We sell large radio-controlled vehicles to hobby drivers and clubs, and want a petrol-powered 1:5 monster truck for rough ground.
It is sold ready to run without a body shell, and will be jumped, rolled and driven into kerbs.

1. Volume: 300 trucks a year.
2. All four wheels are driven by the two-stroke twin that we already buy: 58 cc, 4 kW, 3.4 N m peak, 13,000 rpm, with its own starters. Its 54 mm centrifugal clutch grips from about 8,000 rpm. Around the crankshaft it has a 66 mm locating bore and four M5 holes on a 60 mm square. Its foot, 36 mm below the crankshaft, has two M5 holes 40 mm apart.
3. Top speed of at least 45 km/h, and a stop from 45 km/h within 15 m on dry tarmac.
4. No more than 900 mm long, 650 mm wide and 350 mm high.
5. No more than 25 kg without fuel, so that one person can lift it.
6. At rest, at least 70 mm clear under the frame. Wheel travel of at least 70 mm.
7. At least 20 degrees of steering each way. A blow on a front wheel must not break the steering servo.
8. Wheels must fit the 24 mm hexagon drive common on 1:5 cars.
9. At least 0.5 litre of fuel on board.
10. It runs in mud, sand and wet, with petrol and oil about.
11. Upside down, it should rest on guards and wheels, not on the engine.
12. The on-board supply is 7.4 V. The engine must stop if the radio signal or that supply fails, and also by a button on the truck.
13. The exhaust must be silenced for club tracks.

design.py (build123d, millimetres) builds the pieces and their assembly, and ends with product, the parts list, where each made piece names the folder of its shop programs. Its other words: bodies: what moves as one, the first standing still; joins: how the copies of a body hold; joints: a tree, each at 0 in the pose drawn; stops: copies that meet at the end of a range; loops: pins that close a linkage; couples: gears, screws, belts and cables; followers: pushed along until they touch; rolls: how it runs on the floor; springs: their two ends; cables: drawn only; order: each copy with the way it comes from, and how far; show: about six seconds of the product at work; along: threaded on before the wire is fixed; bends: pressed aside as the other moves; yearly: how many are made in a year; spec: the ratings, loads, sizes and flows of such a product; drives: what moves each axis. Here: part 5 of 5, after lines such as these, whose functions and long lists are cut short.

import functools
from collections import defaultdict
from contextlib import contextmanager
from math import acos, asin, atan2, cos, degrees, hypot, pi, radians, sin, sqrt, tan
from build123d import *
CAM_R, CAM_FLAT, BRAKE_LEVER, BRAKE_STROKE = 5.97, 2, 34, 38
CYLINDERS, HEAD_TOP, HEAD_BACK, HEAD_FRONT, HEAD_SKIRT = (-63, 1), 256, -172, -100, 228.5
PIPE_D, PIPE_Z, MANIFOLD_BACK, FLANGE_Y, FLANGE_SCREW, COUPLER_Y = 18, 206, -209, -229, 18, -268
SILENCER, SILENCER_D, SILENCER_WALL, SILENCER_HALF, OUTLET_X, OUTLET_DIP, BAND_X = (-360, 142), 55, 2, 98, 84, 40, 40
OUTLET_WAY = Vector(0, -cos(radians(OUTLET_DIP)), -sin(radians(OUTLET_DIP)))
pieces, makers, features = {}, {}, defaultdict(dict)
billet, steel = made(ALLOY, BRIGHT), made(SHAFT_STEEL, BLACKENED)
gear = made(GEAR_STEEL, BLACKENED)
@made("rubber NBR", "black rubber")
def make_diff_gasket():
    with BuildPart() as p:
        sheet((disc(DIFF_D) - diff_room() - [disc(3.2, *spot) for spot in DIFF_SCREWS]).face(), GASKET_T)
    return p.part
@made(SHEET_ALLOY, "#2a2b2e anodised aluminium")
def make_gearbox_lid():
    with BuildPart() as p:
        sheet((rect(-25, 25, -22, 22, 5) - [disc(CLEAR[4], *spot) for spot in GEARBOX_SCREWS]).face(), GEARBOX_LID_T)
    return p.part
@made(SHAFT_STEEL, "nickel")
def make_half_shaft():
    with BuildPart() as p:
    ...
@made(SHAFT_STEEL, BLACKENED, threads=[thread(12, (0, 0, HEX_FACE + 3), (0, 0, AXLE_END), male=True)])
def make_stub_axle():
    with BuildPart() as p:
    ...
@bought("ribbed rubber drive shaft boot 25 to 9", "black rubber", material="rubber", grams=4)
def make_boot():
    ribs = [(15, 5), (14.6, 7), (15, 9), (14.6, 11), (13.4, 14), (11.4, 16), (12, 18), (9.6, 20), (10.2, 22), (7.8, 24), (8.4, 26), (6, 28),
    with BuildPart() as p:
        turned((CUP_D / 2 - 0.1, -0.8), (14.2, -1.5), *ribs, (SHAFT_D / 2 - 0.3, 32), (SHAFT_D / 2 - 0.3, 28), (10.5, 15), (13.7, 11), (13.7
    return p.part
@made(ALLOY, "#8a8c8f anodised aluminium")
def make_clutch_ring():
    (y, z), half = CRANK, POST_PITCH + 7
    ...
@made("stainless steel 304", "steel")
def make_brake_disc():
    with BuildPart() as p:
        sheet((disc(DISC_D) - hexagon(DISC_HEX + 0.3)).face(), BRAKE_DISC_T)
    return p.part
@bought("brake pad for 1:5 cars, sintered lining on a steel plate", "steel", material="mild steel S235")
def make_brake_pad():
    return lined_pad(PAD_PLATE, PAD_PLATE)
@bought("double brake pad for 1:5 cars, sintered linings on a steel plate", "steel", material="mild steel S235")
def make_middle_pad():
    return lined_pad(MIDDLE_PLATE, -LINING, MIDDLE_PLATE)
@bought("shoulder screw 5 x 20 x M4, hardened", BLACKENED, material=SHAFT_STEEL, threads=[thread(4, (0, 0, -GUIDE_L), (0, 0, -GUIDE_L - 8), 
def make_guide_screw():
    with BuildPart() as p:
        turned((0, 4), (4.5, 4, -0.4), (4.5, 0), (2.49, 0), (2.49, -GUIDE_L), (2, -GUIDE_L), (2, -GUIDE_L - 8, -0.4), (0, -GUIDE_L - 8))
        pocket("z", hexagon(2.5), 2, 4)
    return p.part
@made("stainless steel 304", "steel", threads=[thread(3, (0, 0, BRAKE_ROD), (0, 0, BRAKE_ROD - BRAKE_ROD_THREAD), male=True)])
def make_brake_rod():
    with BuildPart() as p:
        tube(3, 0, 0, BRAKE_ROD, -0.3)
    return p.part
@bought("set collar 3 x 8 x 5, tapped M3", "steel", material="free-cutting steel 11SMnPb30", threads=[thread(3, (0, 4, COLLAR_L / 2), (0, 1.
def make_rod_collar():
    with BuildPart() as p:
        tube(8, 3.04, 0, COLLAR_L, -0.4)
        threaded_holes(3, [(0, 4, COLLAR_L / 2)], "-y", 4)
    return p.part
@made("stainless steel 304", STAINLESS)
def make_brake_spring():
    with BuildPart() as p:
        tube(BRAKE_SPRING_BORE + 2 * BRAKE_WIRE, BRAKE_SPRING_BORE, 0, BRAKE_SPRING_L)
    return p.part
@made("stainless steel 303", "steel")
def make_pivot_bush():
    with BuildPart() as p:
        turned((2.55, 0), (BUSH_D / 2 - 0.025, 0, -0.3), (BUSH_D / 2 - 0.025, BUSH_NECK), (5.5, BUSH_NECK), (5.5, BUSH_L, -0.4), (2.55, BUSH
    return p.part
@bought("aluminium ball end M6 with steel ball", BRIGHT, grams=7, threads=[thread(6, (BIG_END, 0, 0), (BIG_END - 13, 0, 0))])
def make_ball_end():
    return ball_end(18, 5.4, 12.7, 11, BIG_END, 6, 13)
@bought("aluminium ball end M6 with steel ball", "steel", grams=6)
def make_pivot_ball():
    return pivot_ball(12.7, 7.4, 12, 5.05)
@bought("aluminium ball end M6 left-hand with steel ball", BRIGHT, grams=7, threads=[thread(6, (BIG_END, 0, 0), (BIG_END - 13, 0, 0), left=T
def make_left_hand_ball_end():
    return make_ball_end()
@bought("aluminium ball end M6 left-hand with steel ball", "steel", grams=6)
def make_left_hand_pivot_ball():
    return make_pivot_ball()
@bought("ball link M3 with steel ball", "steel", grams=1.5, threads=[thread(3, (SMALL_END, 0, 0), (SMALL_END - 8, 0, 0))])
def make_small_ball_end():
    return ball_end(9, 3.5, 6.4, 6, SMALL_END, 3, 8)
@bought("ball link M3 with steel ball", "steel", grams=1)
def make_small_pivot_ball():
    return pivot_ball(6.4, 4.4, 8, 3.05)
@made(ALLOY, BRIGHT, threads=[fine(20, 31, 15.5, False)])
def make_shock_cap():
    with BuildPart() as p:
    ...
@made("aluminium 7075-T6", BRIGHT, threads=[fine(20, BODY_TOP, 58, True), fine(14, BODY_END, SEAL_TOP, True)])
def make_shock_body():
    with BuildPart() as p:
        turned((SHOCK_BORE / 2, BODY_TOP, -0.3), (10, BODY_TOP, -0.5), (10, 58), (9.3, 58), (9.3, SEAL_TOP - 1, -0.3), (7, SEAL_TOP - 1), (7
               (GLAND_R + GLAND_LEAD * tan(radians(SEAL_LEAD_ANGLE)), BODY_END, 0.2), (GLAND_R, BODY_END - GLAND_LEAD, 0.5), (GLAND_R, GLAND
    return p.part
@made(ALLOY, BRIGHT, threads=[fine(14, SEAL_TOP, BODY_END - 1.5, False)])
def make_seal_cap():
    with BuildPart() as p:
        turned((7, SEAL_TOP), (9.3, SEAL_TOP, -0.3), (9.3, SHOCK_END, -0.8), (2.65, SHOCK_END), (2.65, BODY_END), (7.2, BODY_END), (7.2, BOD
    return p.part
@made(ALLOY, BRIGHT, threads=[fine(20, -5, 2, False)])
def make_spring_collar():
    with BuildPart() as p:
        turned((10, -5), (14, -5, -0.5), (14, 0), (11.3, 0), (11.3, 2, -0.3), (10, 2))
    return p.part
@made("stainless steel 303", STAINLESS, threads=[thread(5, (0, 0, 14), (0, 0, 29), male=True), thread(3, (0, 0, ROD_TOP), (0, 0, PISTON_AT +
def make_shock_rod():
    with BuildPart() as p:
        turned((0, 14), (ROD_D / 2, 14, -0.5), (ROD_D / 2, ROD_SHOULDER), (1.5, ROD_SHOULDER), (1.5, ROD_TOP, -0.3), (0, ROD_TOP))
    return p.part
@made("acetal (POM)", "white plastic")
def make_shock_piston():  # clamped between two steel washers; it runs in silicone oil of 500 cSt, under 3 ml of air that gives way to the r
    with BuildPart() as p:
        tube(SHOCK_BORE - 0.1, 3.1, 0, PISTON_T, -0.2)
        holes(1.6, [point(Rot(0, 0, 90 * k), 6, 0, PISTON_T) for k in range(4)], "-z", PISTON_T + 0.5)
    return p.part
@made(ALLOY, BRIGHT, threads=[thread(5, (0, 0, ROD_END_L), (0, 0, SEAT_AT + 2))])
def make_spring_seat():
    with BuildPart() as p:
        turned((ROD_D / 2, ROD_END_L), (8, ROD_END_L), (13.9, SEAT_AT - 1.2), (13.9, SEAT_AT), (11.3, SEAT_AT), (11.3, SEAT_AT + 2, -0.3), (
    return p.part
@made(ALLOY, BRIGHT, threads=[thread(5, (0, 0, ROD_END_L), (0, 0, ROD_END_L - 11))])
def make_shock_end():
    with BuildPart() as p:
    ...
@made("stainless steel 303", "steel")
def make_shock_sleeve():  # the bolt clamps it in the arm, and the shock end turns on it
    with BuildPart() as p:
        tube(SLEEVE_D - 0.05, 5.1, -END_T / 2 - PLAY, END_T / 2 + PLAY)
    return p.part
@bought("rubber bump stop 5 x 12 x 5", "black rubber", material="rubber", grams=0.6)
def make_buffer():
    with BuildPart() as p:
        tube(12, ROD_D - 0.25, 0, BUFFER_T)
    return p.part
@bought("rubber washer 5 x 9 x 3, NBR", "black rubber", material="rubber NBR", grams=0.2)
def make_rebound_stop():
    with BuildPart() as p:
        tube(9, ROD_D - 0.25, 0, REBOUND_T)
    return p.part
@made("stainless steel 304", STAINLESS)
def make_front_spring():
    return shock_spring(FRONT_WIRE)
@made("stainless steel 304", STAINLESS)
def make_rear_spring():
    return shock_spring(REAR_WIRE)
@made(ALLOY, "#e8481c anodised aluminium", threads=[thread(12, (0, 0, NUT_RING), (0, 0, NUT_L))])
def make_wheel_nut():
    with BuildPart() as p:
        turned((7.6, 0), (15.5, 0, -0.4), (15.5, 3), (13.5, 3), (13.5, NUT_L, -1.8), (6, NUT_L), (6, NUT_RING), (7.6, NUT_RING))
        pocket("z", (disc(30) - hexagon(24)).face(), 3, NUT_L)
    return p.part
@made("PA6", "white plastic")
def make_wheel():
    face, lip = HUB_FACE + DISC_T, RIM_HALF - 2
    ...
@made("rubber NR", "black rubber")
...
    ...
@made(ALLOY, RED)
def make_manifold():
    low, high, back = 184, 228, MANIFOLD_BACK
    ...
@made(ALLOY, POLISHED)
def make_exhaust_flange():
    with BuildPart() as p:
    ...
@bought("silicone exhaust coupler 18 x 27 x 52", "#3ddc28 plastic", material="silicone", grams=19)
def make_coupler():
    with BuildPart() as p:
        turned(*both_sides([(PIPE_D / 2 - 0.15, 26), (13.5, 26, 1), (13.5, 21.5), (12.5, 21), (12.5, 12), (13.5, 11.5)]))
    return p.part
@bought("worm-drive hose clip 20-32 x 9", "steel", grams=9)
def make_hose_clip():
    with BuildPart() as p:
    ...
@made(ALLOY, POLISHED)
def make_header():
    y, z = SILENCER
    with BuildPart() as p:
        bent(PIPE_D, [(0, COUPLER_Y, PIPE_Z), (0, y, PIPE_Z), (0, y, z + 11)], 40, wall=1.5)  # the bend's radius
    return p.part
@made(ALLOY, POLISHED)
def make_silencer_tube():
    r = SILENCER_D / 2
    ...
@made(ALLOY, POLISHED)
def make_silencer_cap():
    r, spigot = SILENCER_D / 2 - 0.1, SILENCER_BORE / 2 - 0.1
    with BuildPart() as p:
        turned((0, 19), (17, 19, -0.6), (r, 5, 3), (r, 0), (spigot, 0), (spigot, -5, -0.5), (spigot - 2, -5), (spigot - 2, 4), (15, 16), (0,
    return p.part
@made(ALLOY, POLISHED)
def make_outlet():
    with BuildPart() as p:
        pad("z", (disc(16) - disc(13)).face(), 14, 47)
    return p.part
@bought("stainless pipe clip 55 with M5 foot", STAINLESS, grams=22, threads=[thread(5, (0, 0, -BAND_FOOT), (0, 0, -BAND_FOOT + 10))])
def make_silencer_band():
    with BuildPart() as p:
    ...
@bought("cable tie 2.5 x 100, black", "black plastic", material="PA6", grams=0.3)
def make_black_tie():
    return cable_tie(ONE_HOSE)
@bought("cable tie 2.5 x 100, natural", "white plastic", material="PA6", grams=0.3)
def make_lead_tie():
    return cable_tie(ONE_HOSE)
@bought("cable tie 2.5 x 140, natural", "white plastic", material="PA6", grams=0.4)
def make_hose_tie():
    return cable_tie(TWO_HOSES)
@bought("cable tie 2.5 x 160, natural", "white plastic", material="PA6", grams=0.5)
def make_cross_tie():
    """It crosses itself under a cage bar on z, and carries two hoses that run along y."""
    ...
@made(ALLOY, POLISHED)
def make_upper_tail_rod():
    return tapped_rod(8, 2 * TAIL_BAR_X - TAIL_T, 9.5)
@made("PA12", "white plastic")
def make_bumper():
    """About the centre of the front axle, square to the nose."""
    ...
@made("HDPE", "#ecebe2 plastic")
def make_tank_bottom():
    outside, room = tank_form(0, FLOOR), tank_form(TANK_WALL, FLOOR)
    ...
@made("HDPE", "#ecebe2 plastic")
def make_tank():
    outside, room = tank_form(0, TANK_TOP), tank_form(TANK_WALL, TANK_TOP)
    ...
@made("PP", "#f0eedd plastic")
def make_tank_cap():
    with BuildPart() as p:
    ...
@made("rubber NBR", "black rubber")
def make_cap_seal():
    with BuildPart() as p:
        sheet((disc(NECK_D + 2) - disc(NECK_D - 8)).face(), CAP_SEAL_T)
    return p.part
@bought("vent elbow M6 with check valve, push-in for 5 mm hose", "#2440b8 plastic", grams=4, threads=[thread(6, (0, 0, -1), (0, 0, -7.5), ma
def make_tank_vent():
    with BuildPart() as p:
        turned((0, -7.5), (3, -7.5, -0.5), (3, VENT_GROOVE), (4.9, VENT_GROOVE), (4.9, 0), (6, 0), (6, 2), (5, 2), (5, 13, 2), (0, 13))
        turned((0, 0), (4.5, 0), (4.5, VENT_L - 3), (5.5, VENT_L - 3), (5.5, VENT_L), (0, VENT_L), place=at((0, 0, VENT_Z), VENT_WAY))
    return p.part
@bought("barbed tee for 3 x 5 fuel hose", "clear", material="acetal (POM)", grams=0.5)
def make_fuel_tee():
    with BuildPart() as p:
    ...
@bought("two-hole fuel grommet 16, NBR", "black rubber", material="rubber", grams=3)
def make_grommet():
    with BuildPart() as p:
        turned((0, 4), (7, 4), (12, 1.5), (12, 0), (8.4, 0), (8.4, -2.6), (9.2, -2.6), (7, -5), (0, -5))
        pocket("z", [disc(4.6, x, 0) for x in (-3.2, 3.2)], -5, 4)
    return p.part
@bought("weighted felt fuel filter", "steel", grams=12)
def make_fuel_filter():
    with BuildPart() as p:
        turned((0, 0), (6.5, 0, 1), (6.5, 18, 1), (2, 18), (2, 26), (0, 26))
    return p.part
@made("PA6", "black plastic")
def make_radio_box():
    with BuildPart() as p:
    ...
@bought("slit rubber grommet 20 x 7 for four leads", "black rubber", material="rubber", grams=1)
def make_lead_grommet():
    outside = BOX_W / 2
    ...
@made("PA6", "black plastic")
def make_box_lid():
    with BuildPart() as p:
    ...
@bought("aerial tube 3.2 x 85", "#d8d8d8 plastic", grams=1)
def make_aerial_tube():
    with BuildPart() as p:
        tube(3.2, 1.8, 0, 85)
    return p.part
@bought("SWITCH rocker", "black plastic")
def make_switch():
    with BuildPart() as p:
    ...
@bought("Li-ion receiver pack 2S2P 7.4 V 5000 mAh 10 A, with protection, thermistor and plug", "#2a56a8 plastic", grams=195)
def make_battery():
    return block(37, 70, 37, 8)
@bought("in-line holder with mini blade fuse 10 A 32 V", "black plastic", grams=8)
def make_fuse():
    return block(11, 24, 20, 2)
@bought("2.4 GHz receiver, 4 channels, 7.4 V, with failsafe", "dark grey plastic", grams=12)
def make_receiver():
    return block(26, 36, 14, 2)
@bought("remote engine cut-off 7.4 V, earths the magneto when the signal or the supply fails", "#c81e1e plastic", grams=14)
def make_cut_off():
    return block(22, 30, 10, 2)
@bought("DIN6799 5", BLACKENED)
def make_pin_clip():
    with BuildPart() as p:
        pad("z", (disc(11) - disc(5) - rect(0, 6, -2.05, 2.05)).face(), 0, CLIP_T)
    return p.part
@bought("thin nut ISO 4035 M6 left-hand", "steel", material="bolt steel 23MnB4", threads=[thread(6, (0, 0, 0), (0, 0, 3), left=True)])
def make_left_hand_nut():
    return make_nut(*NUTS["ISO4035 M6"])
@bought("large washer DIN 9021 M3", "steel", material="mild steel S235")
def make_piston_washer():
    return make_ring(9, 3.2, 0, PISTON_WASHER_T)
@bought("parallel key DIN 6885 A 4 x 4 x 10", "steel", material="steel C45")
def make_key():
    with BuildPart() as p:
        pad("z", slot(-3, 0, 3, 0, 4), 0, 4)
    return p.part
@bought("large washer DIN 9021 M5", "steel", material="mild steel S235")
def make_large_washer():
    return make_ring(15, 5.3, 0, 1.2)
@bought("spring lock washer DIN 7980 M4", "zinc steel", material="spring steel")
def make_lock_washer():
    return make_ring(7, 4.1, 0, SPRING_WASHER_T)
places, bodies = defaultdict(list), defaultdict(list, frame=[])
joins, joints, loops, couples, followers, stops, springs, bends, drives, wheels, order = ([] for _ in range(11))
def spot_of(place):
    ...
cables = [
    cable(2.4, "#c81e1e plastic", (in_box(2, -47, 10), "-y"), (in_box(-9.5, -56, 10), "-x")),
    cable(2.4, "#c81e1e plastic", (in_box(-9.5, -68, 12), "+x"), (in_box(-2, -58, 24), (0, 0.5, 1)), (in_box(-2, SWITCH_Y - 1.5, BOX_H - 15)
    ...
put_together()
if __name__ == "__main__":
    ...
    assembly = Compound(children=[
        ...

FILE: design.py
        *[place * makers["Engine mount"]() for place in places["Engine mount"]],  # Engine mount
        *[place * makers["Gear plate"]() for place in places["Gear plate"]],  # Gear plate
        *[place * makers["Plate spacer"]() for place in places["Plate spacer"]],  # Plate spacer
        *[place * makers["Clutch bell"]() for place in places["Clutch bell"]],  # Clutch bell
        *[place * makers["Layshaft"]() for place in places["Layshaft"]],  # Layshaft
        *[place * makers["Spur pinion"]() for place in places["Spur pinion"]],  # Spur pinion
        *[place * makers["Engine post"]() for place in places["Engine post"]],  # Engine post
        *[place * makers["Clutch ring"]() for place in places["Clutch ring"]],  # Clutch ring
        *[place * makers["Engine"]() for place in places["Engine"]],  # Engine
        *[place * makers["Carburettors"]() for place in places["Carburettors"]],  # Carburettors
        *[place * makers["Pull starter"]() for place in places["Pull starter"]],  # Pull starter
        *[place * makers["Starter motor"]() for place in places["Starter motor"]],  # Starter motor
        *[place * makers["Primer bulb"]() for place in places["Primer bulb"]],  # Primer bulb
        *[place * makers["Spark plug"]() for place in places["Spark plug"]],  # Spark plug
        *[place * makers["Air filter"]() for place in places["Air filter"]],  # Air filter

        *[place * makers["Choke lever"]() for place in places["Choke lever"]],  # Choke lever
        *[place * makers["Crankshaft"]() for place in places["Crankshaft"]],  # Crankshaft
        *[place * makers["Clutch shoes"]() for place in places["Clutch shoes"]],  # Clutch shoes
        *[place * makers["Throttle lever"]() for place in places["Throttle lever"]],  # Throttle lever
        *[place * makers["Cap screw M5x50"]() for place in places["Cap screw M5x50"]],  # Cap screw M5x50
        *[place * makers["Sunk screw M5x50"]() for place in places["Sunk screw M5x50"]],  # Sunk screw M5x50
        *[place * makers["Spur wheel"]() for place in places["Spur wheel"]],  # Spur wheel
        *[place * makers["Gear cover"]() for place in places["Gear cover"]],  # Gear cover
        *[place * makers["Button screw M4x8"]() for place in places["Button screw M4x8"]],  # Button screw M4x8
        *[place * makers["Head cover"]() for place in places["Head cover"]],  # Head cover
        *[place * makers["Cap screw M4x10"]() for place in places["Cap screw M4x10"]],  # Cap screw M4x10
        *[place * makers["Fan cover"]() for place in places["Fan cover"]],  # Fan cover
        *[place * makers["Stop button"]() for place in places["Stop button"]],  # Stop button
        *[place * makers["Plug cap"]() for place in places["Plug cap"]],  # Plug cap
        *[place * makers["Manifold"]() for place in places["Manifold"]],  # Manifold
        *[place * makers["Cap screw M5x25"]() for place in places["Cap screw M5x25"]],  # Cap screw M5x25
        *[place * makers["Exhaust block"]() for place in places["Exhaust block"]],  # Exhaust block
        *[place * makers["Exhaust flange"]() for place in places["Exhaust flange"]],  # Exhaust flange
        *[place * makers["Cap screw M5x35"]() for place in places["Cap screw M5x35"]],  # Cap screw M5x35
        *[place * makers["Sunk screw M5x16"]() for place in places["Sunk screw M5x16"]],  # Sunk screw M5x16
        *[place * makers["Sunk screw M5x65"]() for place in places["Sunk screw M5x65"]],  # Sunk screw M5x65
        *[place * makers["Starter socket"]() for place in places["Starter socket"]],  # Starter socket
        *[place * makers["Cap screw M3x8"]() for place in places["Cap screw M3x8"]],  # Cap screw M3x8
        *[place * makers["Stud M3x90"]() for place in places["Stud M3x90"]],  # Stud M3x90
        *[place * makers["Coupler"]() for place in places["Coupler"]],  # Coupler
        *[place * makers["Hose clip"]() for place in places["Hose clip"]],  # Hose clip
        *[place * makers["Silencer post"]() for place in places["Silencer post"]],  # Silencer post
        *[place * makers["Silencer tube"]() for place in places["Silencer tube"]],  # Silencer tube
        *[place * makers["Baffle"]() for place in places["Baffle"]],  # Baffle
        *[place * makers["Silencer band"]() for place in places["Silencer band"]],  # Silencer band
        *[place * makers["Silencer cap"]() for place in places["Silencer cap"]],  # Silencer cap
        *[place * makers["Outlet"]() for place in places["Outlet"]],  # Outlet
        *[place * makers["Header"]() for place in places["Header"]],  # Header
        *[place * makers["Sunk screw M5x35"]() for place in places["Sunk screw M5x35"]],  # Sunk screw M5x35
        *[place * makers["Tail beam"]() for place in places["Tail beam"]],  # Tail beam
        *[place * makers["Tail bar"]() for place in places["Tail bar"]],  # Tail bar
        *[place * makers["Cap screw M4x16"]() for place in places["Cap screw M4x16"]],  # Cap screw M4x16
        *[place * makers["Tail hoop"]() for place in places["Tail hoop"]],  # Tail hoop
        *[place * makers["Upper tail rod"]() for place in places["Upper tail rod"]],  # Upper tail rod
        *[place * makers["Lower tail rod"]() for place in places["Lower tail rod"]],  # Lower tail rod
        *[place * makers["Cap screw M4x20"]() for place in places["Cap screw M4x20"]],  # Cap screw M4x20
        *[place * makers["Tank post"]() for place in places["Tank post"]],  # Tank post
        *[place * makers["Tank bottom"]() for place in places["Tank bottom"]],  # Tank bottom
        *[place * makers["Tank"]() for place in places["Tank"]],  # Tank
        *[place * makers["Fuel filter"]() for place in places["Fuel filter"]],  # Fuel filter
        *[place * makers["Grommet"]() for place in places["Grommet"]],  # Grommet
        *[place * makers["Tank cap"]() for place in places["Tank cap"]],  # Tank cap
        *[place * makers["Cap seal"]() for place in places["Cap seal"]],  # Cap seal
        *[place * makers["O-ring 6x1.5"]() for place in places["O-ring 6x1.5"]],  # O-ring 6x1.5
        *[place * makers["Tank vent"]() for place in places["Tank vent"]],  # Tank vent
        *[place * makers["Radio box"]() for place in places["Radio box"]],  # Radio box
        *[place * makers["Button screw M4x6"]() for place in places["Button screw M4x6"]],  # Button screw M4x6
        *[place * makers["Receiver"]() for place in places["Receiver"]],  # Receiver
        *[place * makers["Battery"]() for place in places["Battery"]],  # Battery
        *[place * makers["Fuse"]() for place in places["Fuse"]],  # Fuse
        *[place * makers["Cut off"]() for place in places["Cut off"]],  # Cut off
        *[place * makers["Lead grommet"]() for place in places["Lead grommet"]],  # Lead grommet
        *[place * makers["Box lid"]() for place in places["Box lid"]],  # Box lid
        *[place * makers["Lid screw"]() for place in places["Lid screw"]],  # Lid screw
        *[place * makers["Switch"]() for place in places["Switch"]],  # Switch
        *[place * makers["Aerial tube"]() for place in places["Aerial tube"]],  # Aerial tube
        *[place * makers["Cage rail"]() for place in places["Cage rail"]],  # Cage rail
        *[place * makers["Cage bar"]() for place in places["Cage bar"]],  # Cage bar
        *[place * makers["Hoop bar"]() for place in places["Hoop bar"]],  # Hoop bar
        *[place * makers["Cage hoop"]() for place in places["Cage hoop"]],  # Cage hoop
        *[place * makers["Button screw M4x20"]() for place in places["Button screw M4x20"]],  # Button screw M4x20
        *[place * makers["Black tie"]() for place in places["Black tie"]],  # Black tie
        *[place * makers["Lead tie"]() for place in places["Lead tie"]],  # Lead tie
        *[place * makers["Hose tie"]() for place in places["Hose tie"]],  # Hose tie
        *[place * makers["Cross tie"]() for place in places["Cross tie"]],  # Cross tie
        *[place * makers["Fuel tee"]() for place in places["Fuel tee"]],  # Fuel tee
        *[place * makers["Bumper"]() for place in places["Bumper"]],  # Bumper
        *[place * makers["Right guard"]() for place in places["Right guard"]],  # Right guard
        *[place * makers["Lock washer"]() for place in places["Lock washer"]],  # Lock washer
        *[place * makers["Left guard"]() for place in places["Left guard"]],  # Left guard
        *[place * makers["Wheel"]() for place in places["Wheel"]],  # Wheel
        *[place * makers["Tyre foam"]() for place in places["Tyre foam"]],  # Tyre foam
        *[place * makers["Tyre"]() for place in places["Tyre"]],  # Tyre
        *[place * makers["O-ring 11x2"]() for place in places["O-ring 11x2"]],  # O-ring 11x2
        *[place * makers["Wheel nut"]() for place in places["Wheel nut"]],  # Wheel nut
    ])

ARMS = [f"{end} {side} arm" for end in ("front", "rear") for side in ("left", "right")]


def move(seconds, lifts=(0, 0, 0, 0), steering=0, **others):
    return {"move": {**dict(zip(ARMS, lifts)), "steering": steering, **others}, "seconds": seconds}


product = {
    "name": "1:5 petrol monster truck, four-wheel drive, twin cylinder",
    "yearly": 300,
    "pieces": pieces, "bodies": dict(bodies), "joins": joins, "joints": joints, "loops": loops, "couples": couples, "followers": followers,
    "stops": stops, "springs": springs, "bends": bends, "drives": drives, "cables": cables, "order": order,
    "rolls": {"along": [0, 1, 0], "wheels": wheels, "driven_by": "rear right wheel"},
    "show": [move(0.8, throttle=-70, crankshaft=864), {**move(1.2, throttle=0, crankshaft=1728, brake=12), "steady": True}, move(0.3, brake=BRAKE_STROKE),
             move(0.7, (4, 4, 0, 0), 45, brake=0), move(0.9, (26, 4, 0, 22), -45), move(0.7, (4, 26, 22, 0), -45), move(0.5)],
    "spec": {
        "grams": 20000,
        "volts": 7.4,
        "flows": [{"of": "exhaust gas", "bar": 0.2, "in": spot_of(Pos(CYLINDERS[0], HEAD_BACK - 5, PIPE_Z)), "out": spot_of(Pos(Vector(OUTLET_X, *SILENCER) + OUTLET_WAY * 42)), "bore": 8}],
    },
}
